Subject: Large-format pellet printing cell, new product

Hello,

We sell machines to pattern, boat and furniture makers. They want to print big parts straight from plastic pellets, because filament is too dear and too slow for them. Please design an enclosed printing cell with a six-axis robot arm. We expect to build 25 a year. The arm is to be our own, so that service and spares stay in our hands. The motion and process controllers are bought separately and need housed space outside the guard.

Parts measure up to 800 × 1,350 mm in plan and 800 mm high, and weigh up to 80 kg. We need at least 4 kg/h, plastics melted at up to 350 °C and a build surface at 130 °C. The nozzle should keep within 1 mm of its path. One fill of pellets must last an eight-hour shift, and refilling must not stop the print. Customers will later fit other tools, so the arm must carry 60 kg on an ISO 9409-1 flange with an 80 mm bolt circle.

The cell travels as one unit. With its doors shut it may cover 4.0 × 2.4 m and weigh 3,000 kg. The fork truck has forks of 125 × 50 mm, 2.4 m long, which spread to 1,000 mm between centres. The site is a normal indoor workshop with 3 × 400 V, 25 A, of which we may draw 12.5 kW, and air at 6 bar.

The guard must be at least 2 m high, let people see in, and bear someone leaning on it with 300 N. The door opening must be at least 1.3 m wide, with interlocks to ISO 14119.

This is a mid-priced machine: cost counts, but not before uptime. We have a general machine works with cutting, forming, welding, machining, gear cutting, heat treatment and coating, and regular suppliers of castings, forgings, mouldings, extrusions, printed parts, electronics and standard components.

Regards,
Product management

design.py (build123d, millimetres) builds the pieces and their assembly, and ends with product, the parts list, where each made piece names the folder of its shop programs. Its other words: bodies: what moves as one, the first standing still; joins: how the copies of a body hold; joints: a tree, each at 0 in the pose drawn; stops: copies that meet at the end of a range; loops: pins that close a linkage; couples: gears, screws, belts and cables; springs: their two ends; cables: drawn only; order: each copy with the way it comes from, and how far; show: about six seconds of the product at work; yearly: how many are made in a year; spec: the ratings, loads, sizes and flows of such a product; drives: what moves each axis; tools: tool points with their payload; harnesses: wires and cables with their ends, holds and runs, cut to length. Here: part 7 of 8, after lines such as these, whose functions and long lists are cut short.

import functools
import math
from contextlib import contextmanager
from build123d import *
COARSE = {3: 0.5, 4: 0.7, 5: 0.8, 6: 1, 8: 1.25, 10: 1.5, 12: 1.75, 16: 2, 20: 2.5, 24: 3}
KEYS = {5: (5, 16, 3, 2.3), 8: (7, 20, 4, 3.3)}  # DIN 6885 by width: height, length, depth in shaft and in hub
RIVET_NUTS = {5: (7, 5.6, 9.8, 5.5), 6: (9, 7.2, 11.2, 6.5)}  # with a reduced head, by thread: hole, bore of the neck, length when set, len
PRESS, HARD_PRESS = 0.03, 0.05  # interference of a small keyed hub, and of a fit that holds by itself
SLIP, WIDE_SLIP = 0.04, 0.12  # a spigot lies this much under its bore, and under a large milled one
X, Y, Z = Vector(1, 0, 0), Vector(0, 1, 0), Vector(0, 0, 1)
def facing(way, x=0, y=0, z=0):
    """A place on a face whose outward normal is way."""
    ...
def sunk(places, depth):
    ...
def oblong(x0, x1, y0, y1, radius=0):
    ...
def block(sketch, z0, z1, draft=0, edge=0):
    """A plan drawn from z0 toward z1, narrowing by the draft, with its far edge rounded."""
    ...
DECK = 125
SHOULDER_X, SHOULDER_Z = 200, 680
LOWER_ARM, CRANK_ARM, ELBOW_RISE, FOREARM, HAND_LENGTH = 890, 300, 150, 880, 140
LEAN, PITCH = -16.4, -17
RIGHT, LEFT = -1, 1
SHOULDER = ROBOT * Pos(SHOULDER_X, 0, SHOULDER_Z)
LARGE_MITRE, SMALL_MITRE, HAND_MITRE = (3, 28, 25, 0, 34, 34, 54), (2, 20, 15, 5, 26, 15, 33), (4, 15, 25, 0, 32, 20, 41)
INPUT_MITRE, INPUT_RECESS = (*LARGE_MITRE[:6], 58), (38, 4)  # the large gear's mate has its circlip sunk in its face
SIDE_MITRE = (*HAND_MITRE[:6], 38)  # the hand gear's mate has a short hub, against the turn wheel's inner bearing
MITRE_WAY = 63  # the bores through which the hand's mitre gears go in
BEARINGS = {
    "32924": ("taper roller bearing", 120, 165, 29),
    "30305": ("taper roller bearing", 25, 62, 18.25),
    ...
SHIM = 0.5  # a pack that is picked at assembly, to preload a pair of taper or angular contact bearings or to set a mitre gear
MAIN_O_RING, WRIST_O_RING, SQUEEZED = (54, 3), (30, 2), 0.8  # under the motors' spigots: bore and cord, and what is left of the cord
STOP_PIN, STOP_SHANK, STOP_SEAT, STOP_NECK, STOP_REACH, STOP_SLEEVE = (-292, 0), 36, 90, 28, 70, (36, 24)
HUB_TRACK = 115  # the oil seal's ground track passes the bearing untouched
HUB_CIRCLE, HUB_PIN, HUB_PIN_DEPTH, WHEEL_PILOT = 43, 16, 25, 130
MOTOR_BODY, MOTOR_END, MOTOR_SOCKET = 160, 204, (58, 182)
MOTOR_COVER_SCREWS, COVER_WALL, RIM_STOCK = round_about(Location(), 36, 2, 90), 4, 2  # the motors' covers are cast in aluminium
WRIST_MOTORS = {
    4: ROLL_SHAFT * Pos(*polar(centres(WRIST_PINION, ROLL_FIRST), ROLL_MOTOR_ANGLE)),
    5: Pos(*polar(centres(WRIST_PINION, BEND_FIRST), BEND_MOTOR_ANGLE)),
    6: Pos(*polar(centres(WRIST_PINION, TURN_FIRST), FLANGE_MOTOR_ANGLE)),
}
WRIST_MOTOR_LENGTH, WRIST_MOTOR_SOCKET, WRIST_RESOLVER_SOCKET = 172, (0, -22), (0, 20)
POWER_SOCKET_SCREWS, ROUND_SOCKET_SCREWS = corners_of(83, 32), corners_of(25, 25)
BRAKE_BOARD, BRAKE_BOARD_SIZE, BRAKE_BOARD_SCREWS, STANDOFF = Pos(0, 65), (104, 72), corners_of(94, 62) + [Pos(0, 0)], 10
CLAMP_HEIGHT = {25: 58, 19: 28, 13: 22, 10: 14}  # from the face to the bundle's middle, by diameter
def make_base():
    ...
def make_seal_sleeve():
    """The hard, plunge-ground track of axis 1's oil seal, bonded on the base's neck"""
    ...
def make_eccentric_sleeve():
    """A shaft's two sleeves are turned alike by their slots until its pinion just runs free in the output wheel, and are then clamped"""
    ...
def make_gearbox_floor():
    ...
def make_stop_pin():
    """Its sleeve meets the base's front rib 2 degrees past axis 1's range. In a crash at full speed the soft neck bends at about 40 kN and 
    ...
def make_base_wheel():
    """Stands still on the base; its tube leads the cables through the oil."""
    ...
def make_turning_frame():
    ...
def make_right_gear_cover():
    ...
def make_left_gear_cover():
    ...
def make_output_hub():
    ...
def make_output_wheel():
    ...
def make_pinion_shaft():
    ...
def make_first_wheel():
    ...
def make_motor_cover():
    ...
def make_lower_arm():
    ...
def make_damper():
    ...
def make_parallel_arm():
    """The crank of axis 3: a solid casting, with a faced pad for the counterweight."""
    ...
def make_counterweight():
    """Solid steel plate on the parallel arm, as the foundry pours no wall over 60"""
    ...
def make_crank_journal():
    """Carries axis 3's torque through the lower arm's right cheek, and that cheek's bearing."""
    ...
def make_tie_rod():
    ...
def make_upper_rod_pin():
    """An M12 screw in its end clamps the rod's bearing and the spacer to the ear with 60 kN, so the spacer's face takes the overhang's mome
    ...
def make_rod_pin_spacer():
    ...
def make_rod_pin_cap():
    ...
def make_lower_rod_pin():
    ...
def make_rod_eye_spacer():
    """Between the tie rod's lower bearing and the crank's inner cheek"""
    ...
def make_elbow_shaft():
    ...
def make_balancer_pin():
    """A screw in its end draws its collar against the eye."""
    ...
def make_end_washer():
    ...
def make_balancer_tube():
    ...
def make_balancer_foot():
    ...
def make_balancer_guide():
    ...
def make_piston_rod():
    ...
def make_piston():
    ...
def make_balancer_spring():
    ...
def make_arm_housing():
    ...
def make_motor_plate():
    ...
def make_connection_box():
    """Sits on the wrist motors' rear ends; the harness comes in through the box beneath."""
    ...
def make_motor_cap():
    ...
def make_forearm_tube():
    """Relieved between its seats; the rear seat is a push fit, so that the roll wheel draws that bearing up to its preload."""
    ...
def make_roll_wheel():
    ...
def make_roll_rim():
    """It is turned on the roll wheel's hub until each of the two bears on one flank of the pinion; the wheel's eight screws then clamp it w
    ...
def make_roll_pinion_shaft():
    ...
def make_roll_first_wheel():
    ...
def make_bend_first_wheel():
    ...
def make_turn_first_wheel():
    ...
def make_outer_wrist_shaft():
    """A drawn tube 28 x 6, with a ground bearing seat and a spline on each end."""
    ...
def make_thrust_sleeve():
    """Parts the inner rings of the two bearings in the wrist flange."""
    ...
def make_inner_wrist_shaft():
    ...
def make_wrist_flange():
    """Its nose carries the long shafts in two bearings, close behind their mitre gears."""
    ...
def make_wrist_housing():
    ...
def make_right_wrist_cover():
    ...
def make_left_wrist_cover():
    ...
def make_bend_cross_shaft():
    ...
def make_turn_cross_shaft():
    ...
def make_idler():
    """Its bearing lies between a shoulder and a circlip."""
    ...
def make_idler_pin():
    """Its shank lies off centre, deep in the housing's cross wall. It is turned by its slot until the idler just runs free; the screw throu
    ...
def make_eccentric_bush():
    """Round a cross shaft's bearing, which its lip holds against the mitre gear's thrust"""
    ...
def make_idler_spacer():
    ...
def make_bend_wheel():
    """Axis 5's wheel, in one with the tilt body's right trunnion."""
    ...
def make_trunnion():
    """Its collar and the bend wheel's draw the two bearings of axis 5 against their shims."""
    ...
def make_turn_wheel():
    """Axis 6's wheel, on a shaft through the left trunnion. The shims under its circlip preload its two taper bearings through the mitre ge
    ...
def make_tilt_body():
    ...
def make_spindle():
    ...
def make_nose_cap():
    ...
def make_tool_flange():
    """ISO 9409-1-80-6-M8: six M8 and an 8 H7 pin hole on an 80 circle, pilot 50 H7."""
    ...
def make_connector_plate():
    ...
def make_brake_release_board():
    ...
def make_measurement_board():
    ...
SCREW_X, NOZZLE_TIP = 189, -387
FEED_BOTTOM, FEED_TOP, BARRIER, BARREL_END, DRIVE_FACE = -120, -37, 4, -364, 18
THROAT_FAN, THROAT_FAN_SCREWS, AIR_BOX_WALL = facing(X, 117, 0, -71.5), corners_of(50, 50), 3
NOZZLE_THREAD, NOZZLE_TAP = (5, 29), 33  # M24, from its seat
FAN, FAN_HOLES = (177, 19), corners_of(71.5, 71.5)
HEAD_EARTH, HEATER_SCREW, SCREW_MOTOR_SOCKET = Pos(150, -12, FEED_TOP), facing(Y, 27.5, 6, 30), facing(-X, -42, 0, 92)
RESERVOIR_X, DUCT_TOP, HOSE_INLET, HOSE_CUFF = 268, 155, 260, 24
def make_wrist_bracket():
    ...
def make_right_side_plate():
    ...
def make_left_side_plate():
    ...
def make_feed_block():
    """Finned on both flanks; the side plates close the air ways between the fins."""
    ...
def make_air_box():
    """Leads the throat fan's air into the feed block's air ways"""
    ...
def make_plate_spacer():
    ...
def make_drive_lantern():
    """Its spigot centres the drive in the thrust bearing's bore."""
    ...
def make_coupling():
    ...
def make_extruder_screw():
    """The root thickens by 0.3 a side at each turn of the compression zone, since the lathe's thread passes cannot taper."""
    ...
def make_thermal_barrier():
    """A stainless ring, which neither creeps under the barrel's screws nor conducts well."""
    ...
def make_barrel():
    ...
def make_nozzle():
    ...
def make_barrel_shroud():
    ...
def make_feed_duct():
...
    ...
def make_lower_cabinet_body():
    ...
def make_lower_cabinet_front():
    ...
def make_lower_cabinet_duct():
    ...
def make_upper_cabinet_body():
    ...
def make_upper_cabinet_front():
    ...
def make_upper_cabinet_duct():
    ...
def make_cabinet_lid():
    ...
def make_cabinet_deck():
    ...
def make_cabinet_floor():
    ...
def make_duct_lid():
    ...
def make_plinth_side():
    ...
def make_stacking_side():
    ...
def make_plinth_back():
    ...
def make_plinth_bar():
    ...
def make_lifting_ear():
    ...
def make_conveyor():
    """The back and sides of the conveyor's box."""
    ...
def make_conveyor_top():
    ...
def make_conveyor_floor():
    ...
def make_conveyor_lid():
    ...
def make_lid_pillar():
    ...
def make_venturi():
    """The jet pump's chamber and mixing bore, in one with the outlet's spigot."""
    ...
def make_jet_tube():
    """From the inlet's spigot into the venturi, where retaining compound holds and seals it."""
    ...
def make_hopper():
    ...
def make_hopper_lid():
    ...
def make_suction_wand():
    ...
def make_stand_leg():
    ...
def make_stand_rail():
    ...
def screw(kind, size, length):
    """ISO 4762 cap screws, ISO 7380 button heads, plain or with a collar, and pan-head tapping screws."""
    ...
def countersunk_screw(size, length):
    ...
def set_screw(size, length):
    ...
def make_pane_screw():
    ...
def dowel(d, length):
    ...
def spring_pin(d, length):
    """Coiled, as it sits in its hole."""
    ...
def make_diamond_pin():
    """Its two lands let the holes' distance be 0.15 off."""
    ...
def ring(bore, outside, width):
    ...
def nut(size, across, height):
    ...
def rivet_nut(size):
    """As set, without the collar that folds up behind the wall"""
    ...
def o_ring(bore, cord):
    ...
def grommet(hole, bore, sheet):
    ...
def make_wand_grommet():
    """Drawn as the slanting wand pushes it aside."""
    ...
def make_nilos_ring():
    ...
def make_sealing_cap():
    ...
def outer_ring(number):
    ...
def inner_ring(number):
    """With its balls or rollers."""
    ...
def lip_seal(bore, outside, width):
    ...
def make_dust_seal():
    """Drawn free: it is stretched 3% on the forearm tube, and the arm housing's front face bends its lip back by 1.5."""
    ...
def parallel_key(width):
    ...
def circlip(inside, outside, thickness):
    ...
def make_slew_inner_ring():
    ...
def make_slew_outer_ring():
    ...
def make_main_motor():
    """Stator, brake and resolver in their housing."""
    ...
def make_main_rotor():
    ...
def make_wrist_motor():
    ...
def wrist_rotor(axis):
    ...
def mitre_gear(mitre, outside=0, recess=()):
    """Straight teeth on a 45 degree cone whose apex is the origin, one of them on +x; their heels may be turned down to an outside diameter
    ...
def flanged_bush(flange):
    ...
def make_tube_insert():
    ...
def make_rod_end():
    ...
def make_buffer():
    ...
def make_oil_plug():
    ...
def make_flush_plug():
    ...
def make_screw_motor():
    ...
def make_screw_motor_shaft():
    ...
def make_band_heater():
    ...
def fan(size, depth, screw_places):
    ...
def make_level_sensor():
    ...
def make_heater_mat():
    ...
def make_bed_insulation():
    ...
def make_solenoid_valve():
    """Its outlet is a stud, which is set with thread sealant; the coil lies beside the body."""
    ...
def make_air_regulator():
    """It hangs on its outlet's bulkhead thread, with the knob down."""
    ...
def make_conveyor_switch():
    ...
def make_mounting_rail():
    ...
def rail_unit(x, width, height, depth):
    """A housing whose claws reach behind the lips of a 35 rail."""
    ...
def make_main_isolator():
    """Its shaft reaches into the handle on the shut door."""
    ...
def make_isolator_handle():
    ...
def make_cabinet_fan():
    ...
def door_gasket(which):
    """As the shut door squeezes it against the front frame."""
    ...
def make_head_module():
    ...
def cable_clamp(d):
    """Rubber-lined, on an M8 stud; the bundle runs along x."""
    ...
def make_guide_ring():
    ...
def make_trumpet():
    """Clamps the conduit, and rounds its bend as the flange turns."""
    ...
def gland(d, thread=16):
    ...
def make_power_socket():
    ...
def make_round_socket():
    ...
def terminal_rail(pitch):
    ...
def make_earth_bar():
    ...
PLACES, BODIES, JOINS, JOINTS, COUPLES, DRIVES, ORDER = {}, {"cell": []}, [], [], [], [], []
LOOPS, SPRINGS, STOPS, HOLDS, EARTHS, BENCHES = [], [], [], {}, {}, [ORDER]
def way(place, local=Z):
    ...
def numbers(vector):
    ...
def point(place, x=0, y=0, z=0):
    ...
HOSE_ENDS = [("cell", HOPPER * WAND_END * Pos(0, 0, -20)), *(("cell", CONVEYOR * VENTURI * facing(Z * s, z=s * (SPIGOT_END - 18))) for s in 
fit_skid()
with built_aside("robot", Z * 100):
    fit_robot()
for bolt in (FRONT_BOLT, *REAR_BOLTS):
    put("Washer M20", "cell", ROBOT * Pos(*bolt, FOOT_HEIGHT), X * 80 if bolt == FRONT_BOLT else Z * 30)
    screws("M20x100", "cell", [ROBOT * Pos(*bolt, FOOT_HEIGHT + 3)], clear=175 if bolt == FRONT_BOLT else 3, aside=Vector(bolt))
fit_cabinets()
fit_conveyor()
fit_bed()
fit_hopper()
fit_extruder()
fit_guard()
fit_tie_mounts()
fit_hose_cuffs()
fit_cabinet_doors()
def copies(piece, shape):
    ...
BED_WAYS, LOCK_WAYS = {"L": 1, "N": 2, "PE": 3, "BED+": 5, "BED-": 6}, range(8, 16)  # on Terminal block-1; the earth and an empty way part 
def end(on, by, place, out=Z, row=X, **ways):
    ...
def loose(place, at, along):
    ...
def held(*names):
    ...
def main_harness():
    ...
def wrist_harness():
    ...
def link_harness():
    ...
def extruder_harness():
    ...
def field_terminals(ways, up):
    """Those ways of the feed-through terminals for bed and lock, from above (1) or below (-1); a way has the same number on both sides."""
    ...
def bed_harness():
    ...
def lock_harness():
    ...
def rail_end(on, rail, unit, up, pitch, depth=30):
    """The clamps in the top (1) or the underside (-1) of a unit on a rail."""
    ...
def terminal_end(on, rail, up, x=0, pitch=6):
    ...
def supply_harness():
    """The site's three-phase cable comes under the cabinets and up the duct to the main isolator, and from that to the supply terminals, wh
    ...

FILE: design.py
def mains_harness():
    """The bed's supply through its breaker and relay, and the earth bar's wires to the supply, the cabinets, the skid with its guard, and the bed; its last two clamps are the controllers'."""
    ends = {
        "supply": terminal_end("Supply terminals-1", SUPPLY_TERMINALS, -1, -24, 8),
        "breaker in": rail_end("Bed breaker-1", SWITCHGEAR, BREAKER, -1, 18), "breaker out": rail_end("Bed breaker-1", SWITCHGEAR, BREAKER, 1, 18), "relay": rail_end("Bed relay-1", SWITCHGEAR, RELAY, 1, 11),
        "terminals": field_terminals([BED_WAYS[net] for net in ("L", "N", "PE")], 1), "bar": rail_end("Earth bar-1", EARTH_BAR, (-EARTH_PITCH, 0, 12), -1, EARTH_PITCH, 12),
        "earth": end(EARTHS["cabinet"], "ring M6", CABINET_EARTH * Pos(0, 0, WELD_NUT), X, Z), "skid": end(EARTHS["skid"], "ring M5", SKID_EARTH, X, Z),
    }
    live, neutral, earth = (f"2.5 mm2 {colour}" for colour in ("brown", "blue", "green-yellow"))
    wires = [["MAINS L1", "supply.1", "breaker in.1", live, 13], ["MAINS N", "supply.4", "breaker in.2", neutral, 13], ["FUSED L", "breaker out.1", "relay.1", live, 13]]
    wires += [[net, source, f"terminals.{BED_WAYS[net]}", size, amps] for net, source, size, amps in (("L", "relay.2", live, 13), ("N", "breaker out.2", neutral, 13), ("PE", "bar.4", earth, 0))]
    wires += [["PE", f"bar.{pin}", target, "6 mm2 flex green-yellow"] for pin, target in enumerate(("supply.5", "earth.1", "skid.1"), 1)]
    holds = {"low": loose(TERMINALS, (-100, 100, 70), X), "high": loose(TERMINALS, (-100, -90, 50), -Y)}
    runs = [["supply", 190, "high", 200, "low"], ["low", 130, "breaker in"], ["low", 215, "earth"], ["high", 115, "breaker out"], ["high", 70, "relay"], ["high", 115, "terminals"], ["high", 180, "bar"],
            ["low", 455, point(BOND_ENTRY, z=240), point(BOND_ENTRY, z=175), point(SKID_EARTH, 20, -5, 48), "skid"]]
    return {"name": "Mains", "after": EARTHS["cabinet"], "ends": ends, "holds": holds, "runs": runs, "wires": wires}


def control_harness(name, which, net, up, load, run):
    """A 24 V pair from the top (1) or the underside (-1) of a cabinet's control terminals to a load."""
    block_end = terminal_end(f"Terminal block-{list(CABINETS).index(which) + 2}", CONTROL_TERMINALS[which], up, -39 * up)
    wires = [[pole, f"terminals.{pin}", f"load.{pin}", f"0.5 mm2 {colour}", 0.2] for pin, (pole, colour) in enumerate(((net, "red"), ("0V", "blue")), 1)]
    return {"name": name, "after": "@conveyor", "ends": {"terminals": block_end, "load": load}, "runs": [{"via": ["terminals", *run, "load"], "cover": "sleeve"}], "wires": wires}


def fan_harness(number, which, length):
    return control_harness(f"{which.title()} cabinet fan", which, "+24V", 1, end(f"Cabinet fan-{number}", "lead", CABINET_FANS[which] * facing(Y, 0, 59, 20)), [length])


def air_harness():
    (x, y, _), inlet = point(CABLE_WAYS[0]), CONVEYOR * REGULATOR * facing(-Y, 0, -22, 17)
    ends = {"site": {"by": "open", "at": [SKID_REAR, y, DECK + 48], "out": numbers(X)}, "regulator": end("Air regulator-1", "fitting", inlet)}
    runs = [["site", 510, [CABINET_FRONT + 30, y, DECK + 48], [x, y, CABINETS["lower"][0][0] + 10], "air", 690, [x, y, CABINETS["lower"][0][1]], [x, y, CABINETS["upper"][0][0]], point(inlet, -90, 0, 130), point(inlet, z=60), "regulator"]]
    return {"name": "Conveying air", "after": EARTHS["cabinet"], "ends": ends, "holds": held("air"), "runs": runs, "cables": [{"kind": "PU hose 8x6", "d": 8, "from": "site", "to": "regulator"}]}


def valve_air_harness():
    ends = {"regulator": end("Air regulator-1", "fitting", CONVEYOR * REGULATOR * facing(-Z, z=-20)), "valve": end("Solenoid valve-1", "fitting", CONVEYOR * VENTURI * VALVE_PORT * Pos(0, 0, 52))}
    return {"name": "Valve air", "after": "@conveyor", "ends": ends, "runs": [["regulator", 88, "valve"]], "cables": [{"kind": "PU hose 8x6", "d": 8, "from": "regulator", "to": "valve"}]}


def convey_harness():
    """The controller's output opens the valve while the switch in the lid is on."""
    ends = {
        "terminals": terminal_end("Terminal block-3", CONTROL_TERMINALS["upper"], -1, 39), "valve": end("Solenoid valve-1", "lead", CONVEYOR * VENTURI * VALVE_PORT * facing(-Y, 0, -54, 21)),
        "switch": end("Conveyor switch-1", "solder", PLACES["Conveyor switch"][0] * facing(-Z, z=-28)),
    }
    wires = [[net, a, b, f"0.5 mm2 {colour}", 0.2] for net, a, b, colour in (("CONVEY", "terminals.1", "switch.1", "red"), ("VALVE", "switch.2", "valve.1", "red"), ("0V", "terminals.2", "valve.2", "blue"))]
    runs = [{"via": ["terminals", 250, point(CONVEYOR, CONVEYOR_LEAD[0], 0, CONVEYOR_LEAD[1]), "fork"], "cover": "sleeve"}, ["fork", 70, "valve"], ["fork", 170, "switch"]]
    return {"name": "Convey", "after": "@conveyor", "ends": ends, "holds": {"fork": loose(CONVEYOR, (-22, -22, -8), (-1, -1, 0))}, "runs": runs, "wires": wires}


def hose_end(number, sign):
    body, place = HOSE_ENDS[number]
    return [body, point(place, z=HOSE_CUFF), numbers(way(place) * sign)]


HARNESSES = [
    main_harness(), wrist_harness(), link_harness(), extruder_harness(), bed_harness(), lock_harness(), supply_harness(), mains_harness(), air_harness(),
    fan_harness(1, "lower", 105), fan_harness(2, "upper", 360),
    control_harness("Bed on", "lower", "BED ON", -1, rail_end("Bed relay-1", SWITCHGEAR, RELAY, -1, 11, 85), [510, point(SWITCHGEAR, -120, 60, 150)]),
    convey_harness(), valve_air_harness(),
]

# ---------------------------------------------------------------- list of pieces

WHITE, BLACK, ORANGE, GREY = "#d9d9d6 paint", "#1e1e1e paint", "#c2642e paint", "#a4a4a2 paint"
MADE = [
    ("mild steel S235", BLACK, ["Right runner", "Left runner", "Right fork tube", "Left fork tube", "Short cross member", "Long cross member",
        "Guard cross member", "Door cross member", "Skid foot", "Robot plate", "Line post", "Corner post", "Door post",
        "Post foot", "Door header", "Panel upright", "Far panel upright", "Hinge stile", "Lock stile", "Short rail", "Long rail",
        "Rear rail", "Door rail", "Lock plate", "Strike plate", "Plinth side", "Stacking side", "Plinth back", "Plinth bar",
        "Lifting ear", "Post sole", "Rear stringer", "Front stringer"]),
    ("mild steel S235", BLACK, ["Mesh upright", "Rear mesh rail"]),
    ("steel DC01", GREY, ["Lower cabinet body", "Lower cabinet front", "Lower cabinet duct", "Lower cabinet door", "Upper cabinet body",
        "Upper cabinet front", "Upper cabinet duct", "Upper cabinet door", "Cabinet lid", "Cabinet deck", "Cabinet floor", "Duct lid", "Duct cover", "Side strip"]),
    ("mild steel S235", "#6f7072 paint", ["Stand leg", "Stand rail"]),
    ("mild steel S235", BLACK, ["Front mesh rail"]),
    ("steel DC01", BLACK, ["Hose ring"]),
    ("aluminium 6063-T6", "aluminium", ["Bed end bar", "Bed side bar", "Levelling flange"]),
    ("stainless steel 304", "stainless steel", ["Suction wand"]),
    ("aluminium 6061-T6", "aluminium", ["Bed plate", "Feed block", "Drive lantern"]),
    ("PC", "clear", ["Short pane", "Long pane", "Rear pane", "Door pane", "Lock pane"]),
    ("HDPE", "white plastic", ["Hopper", "Hopper lid"]),
    ("steel DC01", GREY, ["Connector hood"]),
    ("felt", "grey felt", ["Bed insulation"]),
    ("cast iron", WHITE, ["Base", "Gearbox floor", "Turning frame", "Right gear cover", "Left gear cover", "Lower arm", "Parallel arm",
        "Arm housing", "Wrist housing"]),
    ("aluminium A356", WHITE, ["Right wrist cover", "Left wrist cover"]),
    ("ductile iron", WHITE, ["Tie rod"]),
    ("aluminium 7075-T6", WHITE, ["Tilt body", "Motor plate", "Wrist flange", "Nose cap"]),
    ("steel C45", WHITE, ["Forearm tube", "Elbow shaft", "Upper rod pin", "Lower rod pin", "Balancer foot"]),
    ("structural steel S355", WHITE, ["Stop pin", "Balancer tube"]),
    ("mild steel S235", WHITE, ["Connector plate"]),
    ("aluminium A356", WHITE, ["Motor cover", "Connection box", "Motor cap"]),
    ("rubber NBR", "#c9c9c6 rubber", ["Damper"]),
    ("case-hardening steel 16MnCr5", "steel", ["Pinion shaft", "First wheel", "Output wheel", "Roll wheel", "Roll pinion shaft", "Roll first wheel", "Bend first wheel",
        "Turn first wheel", "Bend cross shaft", "Turn cross shaft", "Idler", "Bend wheel", "Turn wheel"]),
    ("alloy steel 42CrMo4", "steel", ["Base wheel", "Output hub", "Crank journal", "Trunnion", "Spindle", "Tool flange", "Balancer pin", "Extruder screw",
        "Barrel", "Outer wrist shaft", "Inner wrist shaft", "Rod pin cap"]),
    ("steel C45", "steel", ["Piston", "Coupling", "Guide sleeve", "Thrust sleeve", "Rod pin spacer", "Seal sleeve"]),
    ("hardened shaft steel", "steel", ["Piston rod"]),
    ("phosphor bronze", "bronze", ["Balancer guide"]),
    ("stainless steel 303", "stainless steel", ["Nozzle", "Thermal barrier"]),
    ("spring steel", "steel", ["Balancer spring"]),
    ("aluminium 6061-T6", BLACK, ["Wrist bracket"]),
    ("aluminium 5052-H32", BLACK, ["Right side plate", "Left side plate"]),
    ("PA12", "black plastic", ["Feed duct"]),
    ("PA12", ORANGE, ["Reservoir", "Head cover"]),
    ("aluminium 6063-T6", ORANGE, ["Barrel shroud"]),
    ("FR4", "green plastic", ["Measurement board", "Brake release board"]),
    ("alloy steel 42CrMo4", "steel", ["Idler pin", "Idler spacer"]),
    ("structural steel S355", "blackened steel", ["End washer"]),
    ("aluminium 6061-T6", "aluminium", ["Plate spacer"]),
    ("PA12", "black plastic", ["Air box"]),
    ("mild steel S235", WHITE, ["Counterweight"]),
    ("alloy steel 42CrMo4", "steel", ["Eccentric sleeve", "Eccentric bush"]),
    ("case-hardening steel 16MnCr5", "steel", ["Roll rim"]),
    ("steel C45", "steel", ["Rod eye spacer"]),
    ("steel DC01", GREY, ["Hood roof", "Conveyor", "Conveyor top", "Conveyor floor", "Conveyor lid"]),
    ("mild steel S235", GREY, ["Lid pillar"]),
    ("aluminium 6061-T6", "aluminium", ["Venturi", "Jet tube"]),
]


def female(places, size, depth, pitch=0):
    return [{"male": False, "d": size, "pitch": pitch or COARSE[size], "from": point(at), "to": point(at, z=-depth)} for at in places]


def male(size, z0, z1, pitch=0):
    return [{"male": True, "d": size, "pitch": pitch or COARSE[size], "from": [0, 0, z0], "to": [0, 0, z1]}]


def unit(name, finish, material="steel", **more):
    return {"bought": name, "finish": finish, "material": material, **more}


MAIN_SERVO = "AC servo motor 142 mm, 400 V 5.8 kW 10 A, 22 N m rated, 66 N m peak, 2500 rpm, with pinion, thermistor, resolver on its own socket and 24 V holding brake 32 N m"
WRIST_SERVO = "AC servo motor 90 mm, 400 V 1.9 kW 3.5 A, 6 N m rated, 18 N m peak, 3000 rpm, with pinion, thermistor, resolver on its own socket and 24 V holding brake 9 N m"
SCREW_SERVO = "servo gear motor 60 mm, 48 V 400 W, with built-in CAN bus drive, encoder and planetary gearbox 30:1, 35 N m"
SLEW = "bolted crossed roller bearing 100 x 250 x 38, static 190 kN"
DOOR_HINGE = "butt hinge 70 x 55, zinc die-cast"
DOOR_LOCK = "guard lock 24 V to ISO 14119, two channels, with a sliding bolt that a solenoid locks, transponder-coded keeper, inside escape release and emergency stop button"
DROP_BOLT = "drop bolt 12 mm, throw 165, with a spring detent at each end"
CABINET_HINGE = "weld-on cabinet hinge 60, opens 120 degrees"
CAM_LOCK = "cam lock 19 x 16, cam 35, keyed alike"
MAIN_SWITCH = "main isolator, four poles, 690 V 40 A, for a 35 rail, with shaft and padlockable door handle"
REGULATOR_UNIT = "miniature air pressure regulator, 10 bar, 600 l/min, push-in ports 8, with bulkhead nut"
ROTARY_SWITCH = "rotary switch 16 mm, on and off, 24 V 2 A, with solder lugs"
STANDARDS = {"Cap screw": "ISO4762", "Button screw": "ISO7380", "Tapping screw": "TAPPING", "Dowel": "ISO2338", "Washer": "ISO7089", "Standoff": "STANDOFF",
             "Countersunk screw": "ISO10642", "Set screw": "ISO4026", "Thin nut": "ISO4035", "O-ring": "ORING"}
PIECES = {
    **{name: {"folder": name.lower().replace(" ", "_"), "material": material, "finish": finish} for material, finish, names in MADE for name in names},
    **{name: {"bought": name.replace(kind, standard)} for name in PLACES for kind, standard in STANDARDS.items() if name.startswith(kind)},
    **{f"Bearing {number} {half} ring": unit(f"{kind} {number}, {bore} x {outside} x {width}", "ground steel", "bearing steel 100Cr6")
       for number, (kind, bore, outside, width) in BEARINGS.items() for half in ("inner", "outer")},
    **{name: unit(f"rotary shaft seal {name[5:]}, type A, NBR", "#c9c9c6 rubber", "rubber NBR") for name in PLACES if name.startswith("Seal") and name[5].isdigit()},
    **{f"Key {width}": unit(f"parallel key DIN6885 A {width} x {height} x {length}", "steel", "steel C45") for width, (height, length, _, _) in KEYS.items()},
    **{f"{name} mitre gear": unit(f"mitre bevel gear, module {mitre[0]}, {mitre[1]} teeth, {'keyed' if mitre[3] else 'splined'}, case-hardened, ground and lapped in pairs", "steel", "case-hardening steel 16MnCr5")
       for name, mitre in (("Large", LARGE_MITRE), ("Input", INPUT_MITRE), ("Small", SMALL_MITRE), ("Hand", HAND_MITRE), ("Side", SIDE_MITRE))},
    **{f"Circlip {d}": unit(f"shaft circlip DIN 471 {d}", "blackened steel", "spring steel") for d in (15, 16, 20, 25, 30)},
    "Bore circlip 47": unit("bore circlip DIN 472 47", "blackened steel", "spring steel"),
    **{name: unit(f"coiled spring pin ISO 8748 {name[11:]}, heavy duty", "blackened steel", "spring steel") for name in PLACES if name.startswith("Spring pin")},
    **{name: unit(f"pack of shim rings {name[5:]}, 0.5 thick as drawn", "steel") for name in PLACES if name.startswith("Shim")},
    **{name: unit(f"rubber grommet {name[8:]}", "black rubber", "rubber") for name in PLACES if name.startswith("Grommet")},
    **{f"Flange screw M{size}x{length}": unit(f"button head screw with collar M{size} x {length}, class 10.9", "blackened steel", threads=male(size, 0, -length)) for size, length in ((5, 8), (6, 12), (6, 20))},
    **{f"Rivet nut M{size}": unit(f"steel rivet nut M{size} with a small countersunk head, for walls to 3, drawn as set", "zinc steel", threads=female([Pos(0, 0, thread - length)], size, thread)) for size, (_, _, length, thread) in RIVET_NUTS.items()},
    "Diamond pin": unit("diamond locating pin 8 x 20, shank p6, head e7, hardened", "ground steel"),
    "Pane screw 4.8x13": unit("tapping screw 4.8 x 13 with a captive washer 16", "blackened steel", threads=male(4.8, 0, -13, -1.6)),
    "Panel spacer": unit("pack of shim washers 6.4 x 18 x 0.5, 3 thick as drawn", "blackened steel"),
    "Dust seal": unit("V-ring dust seal for a 130 shaft, NBR", "#c9c9c6 rubber", "rubber NBR"),
    "Nilos ring": unit("Nilos sealing ring 32208 AV", "zinc steel"),
    "Sealing cap": unit("bore sealing cap 70 x 7, NBR on a steel cup", "black rubber", "rubber NBR"),
    "Flush plug": unit("taper screw plug DIN906 M12x1.5, steel, hexagon socket 6", WHITE, threads=male(12, 0, -10, 1.5)),
    "Slew inner ring": unit(SLEW, "ground steel", "bearing steel 100Cr6"),
    "Slew outer ring": unit(SLEW, "ground steel", "bearing steel 100Cr6"),
    "Main motor": unit(MAIN_SERVO, WHITE, grams=14000, threads=female(sunk(MOTOR_COVER_SCREWS, -MOTOR_END), 5, 10)),
    "Main rotor": unit(MAIN_SERVO, "steel", grams=5500),
    "Wrist motor": unit(WRIST_SERVO, WHITE, grams=4200, threads=female([Pos(0, 0, WRIST_MOTOR_LENGTH)], 5, 11)),
    **{f"Axis {axis} rotor": unit(WRIST_SERVO, "steel", grams=2000) for axis in WRIST_MOTORS},
    "Rear bush": unit("flanged plain bush 15 x 17 x 17, flange 30", "bronze", "sintered bronze"),
    "Front bush": unit("wrapped flanged plain bush ISO 3547, 15 x 17 x 17, flange 23, steel-backed, lined with bronze and PTFE", "steel"),
    "Tube insert": unit("ribbed insert for square tube 35 x 2", "grey plastic", "LDPE"),
    "Rod end": unit("rod end M16, male, bore 16", "zinc steel", threads=male(16, 26, 66)),
    "Buffer": unit("polyurethane stop buffer 40 x 20, 90 Shore A, on an M8 stud", "#c9c9c6 rubber", "TPU", threads=male(8, 0, -10)),
    "Stop sleeve": unit("polyurethane buffer bush 28 x 36 x 24, 90 Shore A", "#c9c9c6 rubber", "TPU"),
    "Oil plug": unit("screw plug M16 with seal", WHITE, threads=male(16, 0, -12)),
    "Screw motor": unit(SCREW_SERVO, "aluminium", grams=2700),
    "Screw motor shaft": unit(SCREW_SERVO, "steel", grams=75),
    "Band heater": unit("clamping band heater 36 x 60, 230 V 350 W, with thermocouple and thermal fuse", "stainless steel", "stainless steel 304", grams=170, threads=female(sunk([HEATER_SCREW], 7), 4, 5)),
    "Fan": unit("fan 80 x 15, 24 V 2 W, with threaded inserts", "grey plastic", "PBT-GF30", grams=65, threads=female(FAN_HOLES, 4, 15)),
    "Throat fan": unit("fan 60 x 25, 24 V 4 W, 60 m3/h, 150 Pa, with threaded inserts", "black plastic", "PBT-GF30", grams=80, threads=female(THROAT_FAN_SCREWS, 4, 25)),
    "Level sensor": unit("flat capacitive level sensor 24 V, self-adhesive", "black plastic", "ABS", grams=20),
    "Heater mat": unit("self-adhesive silicone heater mat 230 V 3000 W with thermostat and thermal fuse", "red rubber", "silicone", grams=3000),
    "Hinge post leaf": unit(DOOR_HINGE, BLACK, "zinc"),
    "Hinge door leaf": unit(DOOR_HINGE, BLACK, "zinc"),
    "Door lock": unit(DOOR_LOCK, "#c9ac22 plastic", "PA6-GF30", grams=1200, threads=female([facing(Y, x, 0, 1080) for x in (85, 185)], 6, 12) + female([facing(Y, ESCAPE[0], 0, ESCAPE[1])], 12, 14)),
    "Lock bolt": unit(DOOR_LOCK, BLACK),
    "Lock keeper": unit(DOOR_LOCK, BLACK),
    "Escape release": unit(DOOR_LOCK, "black plastic", "PA6-GF30", threads=male(12, 0, -12)),
    "Drop bolt guide": unit(DROP_BOLT, BLACK),
    "Drop bolt rod": unit(DROP_BOLT, BLACK, "steel C45"),
    "Stop button": unit(DOOR_LOCK, "red plastic", "PA6", grams=30),
    "Solenoid valve": unit("2/2 solenoid valve, shut without current, 24 V 5 W, 10 bar, bore 6, stud M12 x 1.5, push-in inlet 8, with leads", "black plastic", "brass C360", grams=260, threads=male(12, 0, -7, 1.5)),
    "Air regulator": unit(REGULATOR_UNIT, GREY, "aluminium A380", grams=140, threads=male(16, 0, -9, 1.5)),
    "Bulkhead nut": unit(REGULATOR_UNIT, "nickel", "brass C360", threads=female([Pos(0, 0, 5)], 16, 5, 1.5)),
    "Conveyor switch": unit(ROTARY_SWITCH, "black plastic", "PA6", grams=15, threads=male(16, 0, -9, 1)),
    "Switch nut": unit(ROTARY_SWITCH, "black plastic", "PA6", threads=female([Pos(0, 0, 3)], 16, 3, 1)),
    **{name: unit(f"tread plate EN 1386, aluminium 5754, 3 thick with bars of 1.5, sheared to {SKID_FRONT - SKID_REAR} x {SKID_HALF} and drilled", "aluminium", "aluminium 5052-H32") for name in ("Right deck", "Left deck")},
    **{name: unit(f"flattened expanded metal 30 x 12 x 2.5 x 1.5, sheared for a frame {width:g} wide", BLACK, "steel DC01") for name, width in MESH_PANELS.items()},
    "Cabinet hinge": unit(CABINET_HINGE, BLACK, "mild steel S235"),
    "Cabinet hinge leaf": unit(CABINET_HINGE, BLACK, "mild steel S235"),
    "Cam lock barrel": unit(CAM_LOCK, "chrome", "zinc", threads=male(19, 0, -16, 1)),
    "Cam lock nut": unit(CAM_LOCK, "zinc steel", threads=female([Pos(0, 0, 3)], 19, 3, 1)),
    "Cam lock plug": unit(CAM_LOCK, "chrome", "zinc"),
    "Hose cuff": unit("hose cuff for a 20 spigot, with its worm-drive clip", "black plastic", "PVC", grams=25),
    "Mounting rail": unit("top-hat rail 35 x 7.5, 124 long", "zinc steel"),
    "Bed breaker": unit("circuit breaker with residual current protection, 230 V B 16 A 30 mA, two poles, for a 35 rail", "white plastic", "PA6", grams=220),
    "Bed relay": unit("solid state relay 230 V 25 A on its heat sink, control 24 V, for a 35 rail", "black plastic", "PA6", grams=260),
    "Main isolator": unit(MAIN_SWITCH, "grey plastic", "PA6", grams=400),
    "Isolator handle": unit(MAIN_SWITCH, "red plastic", "PA6", threads=male(22, 0, -12, 1.5)),
    "Isolator nut": unit(MAIN_SWITCH, "black plastic", "PA6", threads=female([Pos(0, 0, 5)], 22, 5, 1.5)),
    "Supply terminals": unit("rail of 11 screw terminals, 6 mm2, 500 V 41 A", "grey plastic", "PA6", grams=230),
    "Earth bar": unit("protective earth bar of solid brass, with 6 screw terminals, 16 mm2", "brass", "brass C360"),
    "Weld nut": unit("hexagon weld nut M6, DIN 929", "steel", "mild steel S235", threads=female([Pos(0, 0, WELD_NUT)], 6, WELD_NUT)),
    "Cabinet fan": unit("flange fan 120 x 38 with finger guard, 24 V 5 W, 160 m3/h", "black plastic", "PBT-GF30", grams=220),
    "Filter mat": unit("air filter mat 160 x 136 in a self-adhesive frame", "white felt", "felt", grams=30),
    **{f"{which.title()} door gasket": unit(f"self-adhesive door gasket for the {which} cabinet, EPDM foam 12 x 18, drawn squeezed to 13", "black rubber", "foam") for which in CABINETS},
    "Head module": unit("CAN bus module 24 V for three thermocouples and a sensor, with its cold junction and spring terminals", "grey plastic", "PA6", grams=70),
    "Gland nut": unit("lock nut M25 x 1.5 for a cable gland", "black plastic", "PA6", threads=female([Pos(0, 0, 5)], 25, 5, 1.5)),
    **{f"Cable clamp {d}": unit(f"rubber-lined cable clamp {d} on an M8 stud", "zinc steel", threads=male(8, 0, -10)) for d in CLAMP_HEIGHT},
    **{name: unit(f"cable gland M{size} x 1.5 for {span} mm", "black plastic", "PA6", threads=male(size, 0, -8, 1.5)) for name, size, span in (("Gland", 16, "5 to 10"), ("Mains gland", 25, "11 to 17"))},
    "Guide ring": unit("conduit guide sleeve 80 long, flared, on an M8 stud", "black plastic", "PA6", threads=male(8, 0, -10)),
    "Trumpet": unit("conduit clamp with trumpet, on an M8 stud", "black plastic", "PA6", threads=male(8, 0, -10)),
    "Tie mount": unit("self-adhesive cable tie mount 14 x 14", "black plastic", "PA6"),
    "Power socket": unit("heavy-duty bulkhead socket, 21 poles, 500 V 16 A", GREY, "aluminium A380", grams=190, threads=female(POWER_SOCKET_SCREWS, 3, 5)),
    "Round socket": unit("M23 flange socket, 19 poles, 250 V 8 A, earth contact bonded to the shell", "nickel", "zinc", grams=55, threads=female(ROUND_SOCKET_SCREWS, 3, 5)),
    "Terminal block": unit("rail of 15 screw terminals, 2.5 mm2, 500 V 24 A", "grey plastic", "PA6", grams=200),
}
PIECES["Nozzle"]["threads"] = male(24, *NOZZLE_THREAD)
PIECES["Barrel"]["threads"] = female([facing(-Z, z=BARREL_END)], 24, NOZZLE_TAP)

# ---------------------------------------------------------------- the show


def nozzle_at(x, y, z):
    cx, cz = x - SCREW_X - HAND_LENGTH, z - NOZZLE_TIP
    turn = math.atan2(y, cx)
    out, up, span = math.hypot(cx, y) - SHOULDER_X, cz - SHOULDER.position.Z, math.hypot(FOREARM, ELBOW_RISE)
    reach = math.hypot(out, up)
    lean = math.atan2(out, up) - math.acos((LOWER_ARM**2 + reach**2 - span**2) / (2 * LOWER_ARM * reach))
    pitch = math.atan2(ELBOW_RISE, FOREARM) - math.atan2(up - LOWER_ARM * math.cos(lean), out - LOWER_ARM * math.sin(lean))
    nose = Vector(math.cos(turn) * math.cos(pitch), -math.sin(turn), math.cos(turn) * math.sin(pitch))
    roll, bend = math.atan2(-nose.Y, nose.Z), -math.acos(nose.X)
    turn, lean, pitch, roll, bend = map(math.degrees, (turn, lean, pitch, roll, bend))
    upright_in_hand = way((Rot(0, 0, turn) * Rot(0, pitch, 0) * Rot(roll, 0, 0) * Rot(0, bend, 0)).inverse())
    twist = math.degrees(math.atan2(-upright_in_hand.Y, upright_in_hand.Z))
    values = (turn, lean - LEAN, pitch - lean - PITCH + LEAN, roll, bend + PITCH, twist)
    return {f"axis {k + 1}": round(value, 1) for k, value in enumerate(values)}


LAYER = DECK + BED_GAP + BED_BAR[1] + BED_PLATE + 60
BEAD = [(1250, 0), (1250, -220), (1250, -440), (1520, -440), (1520, -150), (1520, 150), (1520, 440), (1250, 440), (1250, 220), (1250, 0)]
SHOW = [
    {"move": {"left door": -DOOR_OPEN[LEFT]}, "seconds": 0.4},
    {"move": {"right door": -DOOR_OPEN[RIGHT], "drop bolt": DROP_THROW}, "seconds": 0.4},
    {"move": {"lock bolt": BOLT_THROW}, "seconds": 0.2},
    {"move": nozzle_at(*BEAD[0], 900), "seconds": 0.9},
    *({"move": {**nozzle_at(x, y, LAYER), "screw": 270 * k}, "seconds": 0.5 if k else 0.9} for k, (x, y) in enumerate(BEAD)),
    {"move": nozzle_at(*BEAD[0], 900), "seconds": 0.7},
    {"move": {f"axis {k}": 0 for k in range(1, 7)}, "seconds": 0.8},
]

if __name__ == "__main__":
    assembly = Compound(children=[
        *copies("Right runner", make_right_runner()),  # Right runner
        *copies("Short cross member", make_short_cross_member()),  # Short cross member
        *copies("Right fork tube", make_right_fork_tube()),  # Right fork tube
        *copies("Long cross member", make_long_cross_member()),  # Long cross member
        *copies("Guard cross member", make_guard_cross_member()),  # Guard cross member
        *copies("Door cross member", make_door_cross_member()),  # Door cross member
        *copies("Rear stringer", make_rear_stringer()),  # Rear stringer
        *copies("Front stringer", make_front_stringer()),  # Front stringer
        *copies("Left fork tube", make_left_fork_tube()),  # Left fork tube

        *copies("Left runner", make_left_runner()),  # Left runner
        *copies("Skid foot", make_skid_foot()),  # Skid foot
        *copies("Cap screw M20x80", screw("ISO4762", 20, 80)),  # Cap screw M20x80
        *copies("Gland", gland(8)),  # Gland
        *copies("Right deck", make_right_deck()),  # Right deck
        *copies("Left deck", make_left_deck()),  # Left deck
        *copies("Grommet 30x24x3", grommet(30, 24, 3)),  # Grommet 30x24x3
        *copies("Button screw M5x12", screw("ISO7380", 5, 12)),  # Button screw M5x12
        *copies("Robot plate", make_robot_plate()),  # Robot plate
        *copies("Cap screw M10x40", screw("ISO4762", 10, 40)),  # Cap screw M10x40
        *copies("Guide sleeve", make_guide_sleeve()),  # Guide sleeve
        *copies("Turning frame", make_turning_frame()),  # Turning frame
        *copies("Balancer pin", make_balancer_pin()),  # Balancer pin
        *copies("End washer", make_end_washer()),  # End washer
        *copies("Flush plug", make_flush_plug()),  # Flush plug
        *copies("Seal 80x100x10", lip_seal(80, 100, 10)),  # Seal 80x100x10
        *copies("Bearing 30305 inner ring", inner_ring("30305")),  # Bearing 30305 inner ring
        *copies("Bearing 30305 outer ring", outer_ring("30305")),  # Bearing 30305 outer ring
        *copies("Pinion shaft", make_pinion_shaft()),  # Pinion shaft
        *copies("Key 8", parallel_key(8)),  # Key 8
        *copies("Eccentric sleeve", make_eccentric_sleeve()),  # Eccentric sleeve
        *copies("First wheel", make_first_wheel()),  # First wheel
        *copies("Base wheel", make_base_wheel()),  # Base wheel
        *copies("Dowel 8x20", dowel(8, 20)),  # Dowel 8x20
        *copies("Diamond pin", make_diamond_pin()),  # Diamond pin
        *copies("Gearbox floor", make_gearbox_floor()),  # Gearbox floor
        *copies("Shim 52x62", ring(52.1, 61.9, SHIM)),  # Shim 52x62
        *copies("Seal 160x190x15", lip_seal(160, 190, 15)),  # Seal 160x190x15
        *copies("Slew inner ring", make_slew_inner_ring()),  # Slew inner ring
        *copies("Slew outer ring", make_slew_outer_ring()),  # Slew outer ring
        *copies("Cap screw M10x35", screw("ISO4762", 10, 35)),  # Cap screw M10x35
        *copies("Stop pin", make_stop_pin()),  # Stop pin
        *copies("Buffer", make_buffer()),  # Buffer
        *copies("Stop sleeve", ring(STOP_NECK + WIDE_SLIP, *STOP_SLEEVE)),  # Stop sleeve
        *copies("Cap screw M12x30", screw("ISO4762", 12, 30)),  # Cap screw M12x30
        *copies("Base", make_base()),  # Base
        *copies("Seal sleeve", make_seal_sleeve()),  # Seal sleeve
        *copies("Cap screw M12x120", screw("ISO4762", 12, 120)),  # Cap screw M12x120
        *copies("Measurement board", make_measurement_board()),  # Measurement board
        *copies("Button screw M3x8", screw("ISO7380", 3, 8)),  # Button screw M3x8
        *copies("Connector plate", make_connector_plate()),  # Connector plate
        *copies("Standoff M3x10", ring(3, 4.2, STANDOFF)),  # Standoff M3x10
        *copies("Brake release board", make_brake_release_board()),  # Brake release board
        *copies("Power socket", make_power_socket()),  # Power socket
        *copies("Round socket", make_round_socket()),  # Round socket
        *copies("Button screw M5x10", screw("ISO7380", 5, 10)),  # Button screw M5x10
        *copies("Cable clamp 13", cable_clamp(13)),  # Cable clamp 13
        *copies("Cable clamp 19", cable_clamp(19)),  # Cable clamp 19
        *copies("Cable clamp 10", cable_clamp(10)),  # Cable clamp 10
        *copies("O-ring 54x3", o_ring(*MAIN_O_RING)),  # O-ring 54x3
        *copies("Main motor", make_main_motor()),  # Main motor
        *copies("Main rotor", make_main_rotor()),  # Main rotor
        *copies("Cap screw M10x30", screw("ISO4762", 10, 30)),  # Cap screw M10x30
        *copies("Motor cover", make_motor_cover()),  # Motor cover
        *copies("Lower arm", make_lower_arm()),  # Lower arm
        *copies("Bearing 61924 inner ring", inner_ring("61924")),  # Bearing 61924 inner ring
        *copies("Bearing 61924 outer ring", outer_ring("61924")),  # Bearing 61924 outer ring
        *copies("Flange screw M5x8", screw("ISO7380-2", 5, 8)),  # Flange screw M5x8
        *copies("Sealing cap", make_sealing_cap()),  # Sealing cap
        *copies("Bearing 32208 inner ring", inner_ring("32208")),  # Bearing 32208 inner ring
        *copies("Bearing 32208 outer ring", outer_ring("32208")),  # Bearing 32208 outer ring
        *copies("Nilos ring", make_nilos_ring()),  # Nilos ring
        *copies("Shim 40x50", ring(40.1, 50, SHIM)),  # Shim 40x50
        *copies("Damper", make_damper()),  # Damper
        *copies("Button screw M6x20", screw("ISO7380", 6, 20)),  # Button screw M6x20
        *copies("Piston rod", make_piston_rod()),  # Piston rod
        *copies("Piston", make_piston()),  # Piston
        *copies("Balancer spring", make_balancer_spring()),  # Balancer spring
        *copies("Balancer guide", make_balancer_guide()),  # Balancer guide
        *copies("Balancer tube", make_balancer_tube()),  # Balancer tube
        *copies("Balancer foot", make_balancer_foot()),  # Balancer foot
        *copies("Button screw M8x16", screw("ISO7380", 8, 16)),  # Button screw M8x16
        *copies("Thin nut M16", nut(16, 24, 8)),  # Thin nut M16
        *copies("Rod end", make_rod_end()),  # Rod end
        *copies("Circlip 16", circlip(15.2, 20, 1)),  # Circlip 16
        *copies("Tie rod", make_tie_rod()),  # Tie rod
        *copies("Bearing 22206 inner ring", inner_ring("22206")),  # Bearing 22206 inner ring
        *copies("Bearing 22206 outer ring", outer_ring("22206")),  # Bearing 22206 outer ring
        *copies("Parallel arm", make_parallel_arm()),  # Parallel arm
        *copies("Counterweight", make_counterweight()),  # Counterweight
        *copies("Countersunk screw M12x50", countersunk_screw(12, 50)),  # Countersunk screw M12x50
        *copies("Lower rod pin", make_lower_rod_pin()),  # Lower rod pin
        *copies("Rod eye spacer", make_rod_eye_spacer()),  # Rod eye spacer
        *copies("Circlip 30", circlip(28.6, 36, 1.5)),  # Circlip 30
        *copies("Crank journal", make_crank_journal()),  # Crank journal
        *copies("Seal 115x150x12", lip_seal(HUB_TRACK, 150, 12)),  # Seal 115x150x12
        *copies("Bearing 32924 inner ring", inner_ring("32924")),  # Bearing 32924 inner ring
        *copies("Bearing 32924 outer ring", outer_ring("32924")),  # Bearing 32924 outer ring
        *copies("Output hub", make_output_hub()),  # Output hub
        *copies("Spring pin 16x50", spring_pin(HUB_PIN + PRESS, 50)),  # Spring pin 16x50
        *copies("Spring pin 16x85", spring_pin(HUB_PIN + PRESS, 85)),  # Spring pin 16x85
        *copies("Cap screw M16x180", screw("ISO4762", 16, 180)),  # Cap screw M16x180
        *copies("Output wheel", make_output_wheel()),  # Output wheel
        *copies("Shim 152x165", ring(152.1, 164.9, SHIM)),  # Shim 152x165
        *copies("Left gear cover", make_left_gear_cover()),  # Left gear cover
        *copies("Cap screw M8x50", screw("ISO4762", 8, 50)),  # Cap screw M8x50
        *copies("Cap screw M16x220", screw("ISO4762", 16, 220)),  # Cap screw M16x220
        *copies("Right gear cover", make_right_gear_cover()),  # Right gear cover
        *copies("Oil plug", make_oil_plug()),  # Oil plug
        *copies("Arm housing", make_arm_housing()),  # Arm housing
        *copies("Bearing 71922 inner ring", inner_ring("71922")),  # Bearing 71922 inner ring
        *copies("Bearing 71922 outer ring", outer_ring("71922")),  # Bearing 71922 outer ring
        *copies("Seal 130x160x12", lip_seal(130, 160, 12)),  # Seal 130x160x12
        *copies("Dust seal", make_dust_seal()),  # Dust seal
        *copies("Shim 110x122", ring(110.1, 121.9, SHIM)),  # Shim 110x122
        *copies("Forearm tube", make_forearm_tube()),  # Forearm tube
        *copies("Bearing 6201 inner ring", inner_ring("6201")),  # Bearing 6201 inner ring
        *copies("Bearing 3202 inner ring", inner_ring("3202")),  # Bearing 3202 inner ring
        *copies("Bearing 6201 outer ring", outer_ring("6201")),  # Bearing 6201 outer ring
        *copies("Bearing 3202 outer ring", outer_ring("3202")),  # Bearing 3202 outer ring
        *copies("Roll wheel", make_roll_wheel()),  # Roll wheel
        *copies("Roll rim", make_roll_rim()),  # Roll rim
        *copies("Cap screw M6x40", screw("ISO4762", 6, 40)),  # Cap screw M6x40
        *copies("Bearing 6005 inner ring", inner_ring("6005")),  # Bearing 6005 inner ring
        *copies("Bearing 6005 outer ring", outer_ring("6005")),  # Bearing 6005 outer ring
        *copies("Wrist flange", make_wrist_flange()),  # Wrist flange
        *copies("Cap screw M8x40", screw("ISO4762", 8, 40)),  # Cap screw M8x40
        *copies("Roll pinion shaft", make_roll_pinion_shaft()),  # Roll pinion shaft
        *copies("Key 5", parallel_key(5)),  # Key 5
        *copies("Roll first wheel", make_roll_first_wheel()),  # Roll first wheel
        *copies("Outer wrist shaft", make_outer_wrist_shaft()),  # Outer wrist shaft
        *copies("Bend first wheel", make_bend_first_wheel()),  # Bend first wheel
        *copies("Rear bush", flanged_bush(30)),  # Rear bush
        *copies("Front bush", flanged_bush(23)),  # Front bush
        *copies("Thrust sleeve", make_thrust_sleeve()),  # Thrust sleeve
        *copies("Large mitre gear", mitre_gear(LARGE_MITRE)),  # Large mitre gear
        *copies("Input mitre gear", mitre_gear(INPUT_MITRE, recess=INPUT_RECESS)),  # Input mitre gear
        *copies("Circlip 25", circlip(23.9, 30, 1.2)),  # Circlip 25
        *copies("Bearing 3205 inner ring", inner_ring("3205")),  # Bearing 3205 inner ring
        *copies("Bearing 3205 outer ring", outer_ring("3205")),  # Bearing 3205 outer ring
        *copies("Shim 15x22", ring(15.1, 22, SHIM)),  # Shim 15x22
        *copies("Shim 17x24", ring(17.1, 24, SHIM)),  # Shim 17x24
        *copies("Shim 20x28", ring(20.1, 28, SHIM)),  # Shim 20x28
        *copies("Shim 25x32", ring(25.1, 32, SHIM)),  # Shim 25x32
        *copies("Shim 60x68", ring(60.1, 67.9, SHIM)),  # Shim 60x68
        *copies("Inner wrist shaft", make_inner_wrist_shaft()),  # Inner wrist shaft
        *copies("Turn first wheel", make_turn_first_wheel()),  # Turn first wheel
        *copies("Circlip 15", circlip(14.3, 19, 1)),  # Circlip 15
        *copies("Small mitre gear", mitre_gear(SMALL_MITRE)),  # Small mitre gear
        *copies("Wrist housing", make_wrist_housing()),  # Wrist housing
        *copies("Tilt body", make_tilt_body()),  # Tilt body
        *copies("Seal 100x120x8", lip_seal(100, 120, 8)),  # Seal 100x120x8
        *copies("Shim 120x125", ring(120.1, 124.9, SHIM)),  # Shim 120x125
        *copies("Bearing 71820 inner ring", inner_ring("71820")),  # Bearing 71820 inner ring
        *copies("Bearing 71820 outer ring", outer_ring("71820")),  # Bearing 71820 outer ring
        *copies("Bend wheel", make_bend_wheel()),  # Bend wheel
        *copies("Cap screw M8x45", screw("ISO4762", 8, 45)),  # Cap screw M8x45
        *copies("Bend cross shaft", make_bend_cross_shaft()),  # Bend cross shaft
        *copies("Bearing 3005 inner ring", inner_ring("3005")),  # Bearing 3005 inner ring
        *copies("Bearing 3005 outer ring", outer_ring("3005")),  # Bearing 3005 outer ring
        *copies("Idler pin", make_idler_pin()),  # Idler pin
        *copies("Eccentric bush", make_eccentric_bush()),  # Eccentric bush
        *copies("Idler spacer", make_idler_spacer()),  # Idler spacer
        *copies("Bore circlip 47", circlip(41, 49.5, 1.75)),  # Bore circlip 47
        *copies("Cap screw M8x60", screw("ISO4762", 8, 60)),  # Cap screw M8x60
        *copies("Bearing NUP204 inner ring", inner_ring("NUP204")),  # Bearing NUP204 inner ring
        *copies("Bearing NUP204 outer ring", outer_ring("NUP204")),  # Bearing NUP204 outer ring
        *copies("Idler", make_idler()),  # Idler
        *copies("Right wrist cover", make_right_wrist_cover()),  # Right wrist cover
        *copies("Cap screw M5x25", screw("ISO4762", 5, 25)),  # Cap screw M5x25
        *copies("Trunnion", make_trunnion()),  # Trunnion
        *copies("Turn wheel", make_turn_wheel()),  # Turn wheel
        *copies("Bearing 32005 inner ring", inner_ring("32005")),  # Bearing 32005 inner ring
        *copies("Bearing 32005 outer ring", outer_ring("32005")),  # Bearing 32005 outer ring
        *copies("Side mitre gear", mitre_gear(SIDE_MITRE, MITRE_WAY - 0.6)),  # Side mitre gear
        *copies("Circlip 20", circlip(19, 24.2, 1.2)),  # Circlip 20
        *copies("Cap screw M8x25", screw("ISO4762", 8, 25)),  # Cap screw M8x25
        *copies("Turn cross shaft", make_turn_cross_shaft()),  # Turn cross shaft
        *copies("Left wrist cover", make_left_wrist_cover()),  # Left wrist cover
        *copies("Spindle", make_spindle()),  # Spindle
        *copies("Bearing 7008 inner ring", inner_ring("7008")),  # Bearing 7008 inner ring
        *copies("Bearing 7008 outer ring", outer_ring("7008")),  # Bearing 7008 outer ring
        *copies("Hand mitre gear", mitre_gear(HAND_MITRE, MITRE_WAY - 0.6)),  # Hand mitre gear
        *copies("Nose cap", make_nose_cap()),  # Nose cap
        *copies("Cap screw M4x12", screw("ISO4762", 4, 12)),  # Cap screw M4x12
        *copies("Seal 50x65x8", lip_seal(50, 65, 8)),  # Seal 50x65x8
        *copies("Tool flange", make_tool_flange()),  # Tool flange
        *copies("Cap screw M10x45", screw("ISO4762", 10, 45)),  # Cap screw M10x45
        *copies("Motor plate", make_motor_plate()),  # Motor plate
        *copies("Cap screw M8x20", screw("ISO4762", 8, 20)),  # Cap screw M8x20
        *copies("O-ring 30x2", o_ring(*WRIST_O_RING)),  # O-ring 30x2
        *copies("Wrist motor", make_wrist_motor()),  # Wrist motor
        *copies("Axis 4 rotor", wrist_rotor(4)),  # Axis 4 rotor
        *copies("Cap screw M6x80", screw("ISO4762", 6, 80)),  # Cap screw M6x80
        *copies("Cap screw M6x25", screw("ISO4762", 6, 25)),  # Cap screw M6x25
        *copies("Axis 5 rotor", wrist_rotor(5)),  # Axis 5 rotor
        *copies("Axis 6 rotor", wrist_rotor(6)),  # Axis 6 rotor
        *copies("Elbow shaft", make_elbow_shaft()),  # Elbow shaft
        *copies("Cap screw M6x16", screw("ISO4762", 6, 16)),  # Cap screw M6x16
        *copies("Upper rod pin", make_upper_rod_pin()),  # Upper rod pin
        *copies("Rod pin cap", make_rod_pin_cap()),  # Rod pin cap
        *copies("Rod pin spacer", make_rod_pin_spacer()),  # Rod pin spacer
        *copies("Cable clamp 25", cable_clamp(25)),  # Cable clamp 25
        *copies("Guide ring", make_guide_ring()),  # Guide ring
        *copies("Connection box", make_connection_box()),  # Connection box
        *copies("Motor cap", make_motor_cap()),  # Motor cap
        *copies("Tapping screw 4.2x13", screw("TAPPING", 4.2, 13)),  # Tapping screw 4.2x13
        *copies("Washer M20", ring(21, 37, 3)),  # Washer M20
        *copies("Cap screw M20x100", screw("ISO4762", 20, 100)),  # Cap screw M20x100
        *copies("Plinth side", make_plinth_side()),  # Plinth side
        *copies("Plinth back", make_plinth_back()),  # Plinth back
        *copies("Plinth bar", make_plinth_bar()),  # Plinth bar
        *copies("Lower cabinet body", make_lower_cabinet_body()),  # Lower cabinet body
        *copies("Lower cabinet duct", make_lower_cabinet_duct()),  # Lower cabinet duct
        *copies("Cabinet floor", make_cabinet_floor()),  # Cabinet floor
        *copies("Cabinet lid", make_cabinet_lid()),  # Cabinet lid
        *copies("Cabinet deck", make_cabinet_deck()),  # Cabinet deck
        *copies("Duct lid", make_duct_lid()),  # Duct lid
        *copies("Lower cabinet front", make_lower_cabinet_front()),  # Lower cabinet front
        *copies("Stacking side", make_stacking_side()),  # Stacking side
        *copies("Upper cabinet body", make_upper_cabinet_body()),  # Upper cabinet body
        *copies("Upper cabinet duct", make_upper_cabinet_duct()),  # Upper cabinet duct
        *copies("Upper cabinet front", make_upper_cabinet_front()),  # Upper cabinet front
        *copies("Lifting ear", make_lifting_ear()),  # Lifting ear
        *copies("Side strip", make_side_strip()),  # Side strip
        *copies("Duct cover", make_duct_cover()),  # Duct cover
        *copies("Cap screw M10x20", screw("ISO4762", 10, 20)),  # Cap screw M10x20
        *copies("Grommet 20x15x1.5", grommet(20, 15, 1.5)),  # Grommet 20x15x1.5
        *copies("Mains gland", gland(16, 25)),  # Mains gland
        *copies("Gland nut", nut(25, 32, 5)),  # Gland nut
        *copies("Rivet nut M5", rivet_nut(5)),  # Rivet nut M5
        *copies("Terminal block", terminal_rail(6)),  # Terminal block
        *copies("Mounting rail", make_mounting_rail()),  # Mounting rail
        *copies("Bed breaker", rail_unit(*BREAKER)),  # Bed breaker
        *copies("Bed relay", rail_unit(*RELAY)),  # Bed relay
        *copies("Main isolator", make_main_isolator()),  # Main isolator
        *copies("Isolator handle", make_isolator_handle()),  # Isolator handle
        *copies("Isolator nut", nut(22, 28, 5)),  # Isolator nut
        *copies("Supply terminals", terminal_rail(8)),  # Supply terminals
        *copies("Earth bar", make_earth_bar()),  # Earth bar
        *copies("Weld nut", nut(6, 11, WELD_NUT)),  # Weld nut
        *copies("Cabinet fan", make_cabinet_fan()),  # Cabinet fan
        *copies("Filter mat", block(oblong(-80, 80, -68, 68, 5), 0, 10)),  # Filter mat
        *copies("Lower door gasket", door_gasket("lower")),  # Lower door gasket
        *copies("Upper door gasket", door_gasket("upper")),  # Upper door gasket
        *copies("Conveyor", make_conveyor()),  # Conveyor
        *copies("Conveyor floor", make_conveyor_floor()),  # Conveyor floor
        *copies("Conveyor top", make_conveyor_top()),  # Conveyor top
        *copies("Lid pillar", make_lid_pillar()),  # Lid pillar
        *copies("Venturi", make_venturi()),  # Venturi
        *copies("Solenoid valve", make_solenoid_valve()),  # Solenoid valve
        *copies("Jet tube", make_jet_tube()),  # Jet tube
        *copies("Air regulator", make_air_regulator()),  # Air regulator
        *copies("Conveyor lid", make_conveyor_lid()),  # Conveyor lid
        *copies("Conveyor switch", make_conveyor_switch()),  # Conveyor switch
        *copies("Grommet 30x20x1.5", grommet(30, 20, 1.5)),  # Grommet 30x20x1.5
        *copies("Bulkhead nut", nut(16, 22, 5)),  # Bulkhead nut
        *copies("Switch nut", nut(16, 19, 3)),  # Switch nut
        *copies("Button screw M6x10", screw("ISO7380", 6, 10)),  # Button screw M6x10
        *copies("Bed end bar", make_bed_end_bar()),  # Bed end bar
        *copies("Bed side bar", make_bed_side_bar()),  # Bed side bar
        *copies("Cap screw M8x55", screw("ISO4762", 8, 55)),  # Cap screw M8x55
        *copies("Levelling flange", make_levelling_flange()),  # Levelling flange
        *copies("Set screw M10x25", set_screw(10, JACK_LENGTH)),  # Set screw M10x25
        *copies("Bed plate", make_bed_plate()),  # Bed plate
        *copies("Heater mat", make_heater_mat()),  # Heater mat
        *copies("Bed insulation", make_bed_insulation()),  # Bed insulation
        *copies("Button screw M4x8", screw("ISO7380", 4, 8)),  # Button screw M4x8
        *copies("Flange screw M6x12", screw("ISO7380-2", 6, 12)),  # Flange screw M6x12
        *copies("Stand leg", make_stand_leg()),  # Stand leg
        *copies("Stand rail", make_stand_rail()),  # Stand rail
        *copies("Tube insert", make_tube_insert()),  # Tube insert
        *copies("Hopper", make_hopper()),  # Hopper
        *copies("Hopper lid", make_hopper_lid()),  # Hopper lid
        *copies("Grommet 30x20x3", make_wand_grommet()),  # Grommet 30x20x3
        *copies("Suction wand", make_suction_wand()),  # Suction wand
        *copies("Wrist bracket", make_wrist_bracket()),  # Wrist bracket
        *copies("Head module", make_head_module()),  # Head module
        *copies("Feed block", make_feed_block()),  # Feed block
        *copies("Thermal barrier", make_thermal_barrier()),  # Thermal barrier
        *copies("Barrel", make_barrel()),  # Barrel
        *copies("Band heater", make_band_heater()),  # Band heater
        *copies("Nozzle", make_nozzle()),  # Nozzle
        *copies("Extruder screw", make_extruder_screw()),  # Extruder screw
        *copies("Bearing 7202 inner ring", inner_ring("7202")),  # Bearing 7202 inner ring
        *copies("Bearing 7202 outer ring", outer_ring("7202")),  # Bearing 7202 outer ring
        *copies("Coupling", make_coupling()),  # Coupling
        *copies("Drive lantern", make_drive_lantern()),  # Drive lantern
        *copies("Screw motor", make_screw_motor()),  # Screw motor
        *copies("Screw motor shaft", make_screw_motor_shaft()),  # Screw motor shaft
        *copies("Cap screw M5x70", screw("ISO4762", 5, 70)),  # Cap screw M5x70
        *copies("Feed duct", make_feed_duct()),  # Feed duct
        *copies("Right side plate", make_right_side_plate()),  # Right side plate
        *copies("Fan", fan(80, 15, FAN_HOLES)),  # Fan
        *copies("Air box", make_air_box()),  # Air box
        *copies("Throat fan", fan(60, 25, THROAT_FAN_SCREWS)),  # Throat fan
        *copies("Plate spacer", make_plate_spacer()),  # Plate spacer
        *copies("Button screw M4x12", screw("ISO7380", 4, 12)),  # Button screw M4x12
        *copies("Left side plate", make_left_side_plate()),  # Left side plate
        *copies("Trumpet", make_trumpet()),  # Trumpet
        *copies("Barrel shroud", make_barrel_shroud()),  # Barrel shroud
        *copies("Head cover", make_head_cover()),  # Head cover
        *copies("Reservoir", make_reservoir()),  # Reservoir
        *copies("Level sensor", make_level_sensor()),  # Level sensor
        *copies("Corner post", make_corner_post()),  # Corner post
        *copies("Post foot", make_post_foot()),  # Post foot
        *copies("Post sole", make_post_sole()),  # Post sole
        *copies("Rivet nut M6", rivet_nut(6)),  # Rivet nut M6
        *copies("Line post", make_line_post()),  # Line post
        *copies("Door post", make_door_post()),  # Door post
        *copies("Button screw M10x25", screw("ISO7380", 10, 25)),  # Button screw M10x25
        *copies("Panel upright", make_panel_upright()),  # Panel upright
        *copies("Rear rail", make_rear_rail()),  # Rear rail
        *copies("Far panel upright", make_far_panel_upright()),  # Far panel upright
        *copies("Rear pane", make_rear_pane()),  # Rear pane
        *copies("Pane screw 4.8x13", make_pane_screw()),  # Pane screw 4.8x13
        *copies("Panel spacer", ring(6.4, 18, PANEL_GAP)),  # Panel spacer
        *copies("Flange screw M6x20", screw("ISO7380-2", 6, 20)),  # Flange screw M6x20
        *copies("Button screw M6x16", screw("ISO7380", 6, 16)),  # Button screw M6x16
        *copies("Short rail", make_short_rail()),  # Short rail
        *copies("Short pane", make_short_pane()),  # Short pane
        *copies("Long rail", make_long_rail()),  # Long rail
        *copies("Long pane", make_long_pane()),  # Long pane
        *copies("Mesh upright", make_mesh_upright()),  # Mesh upright
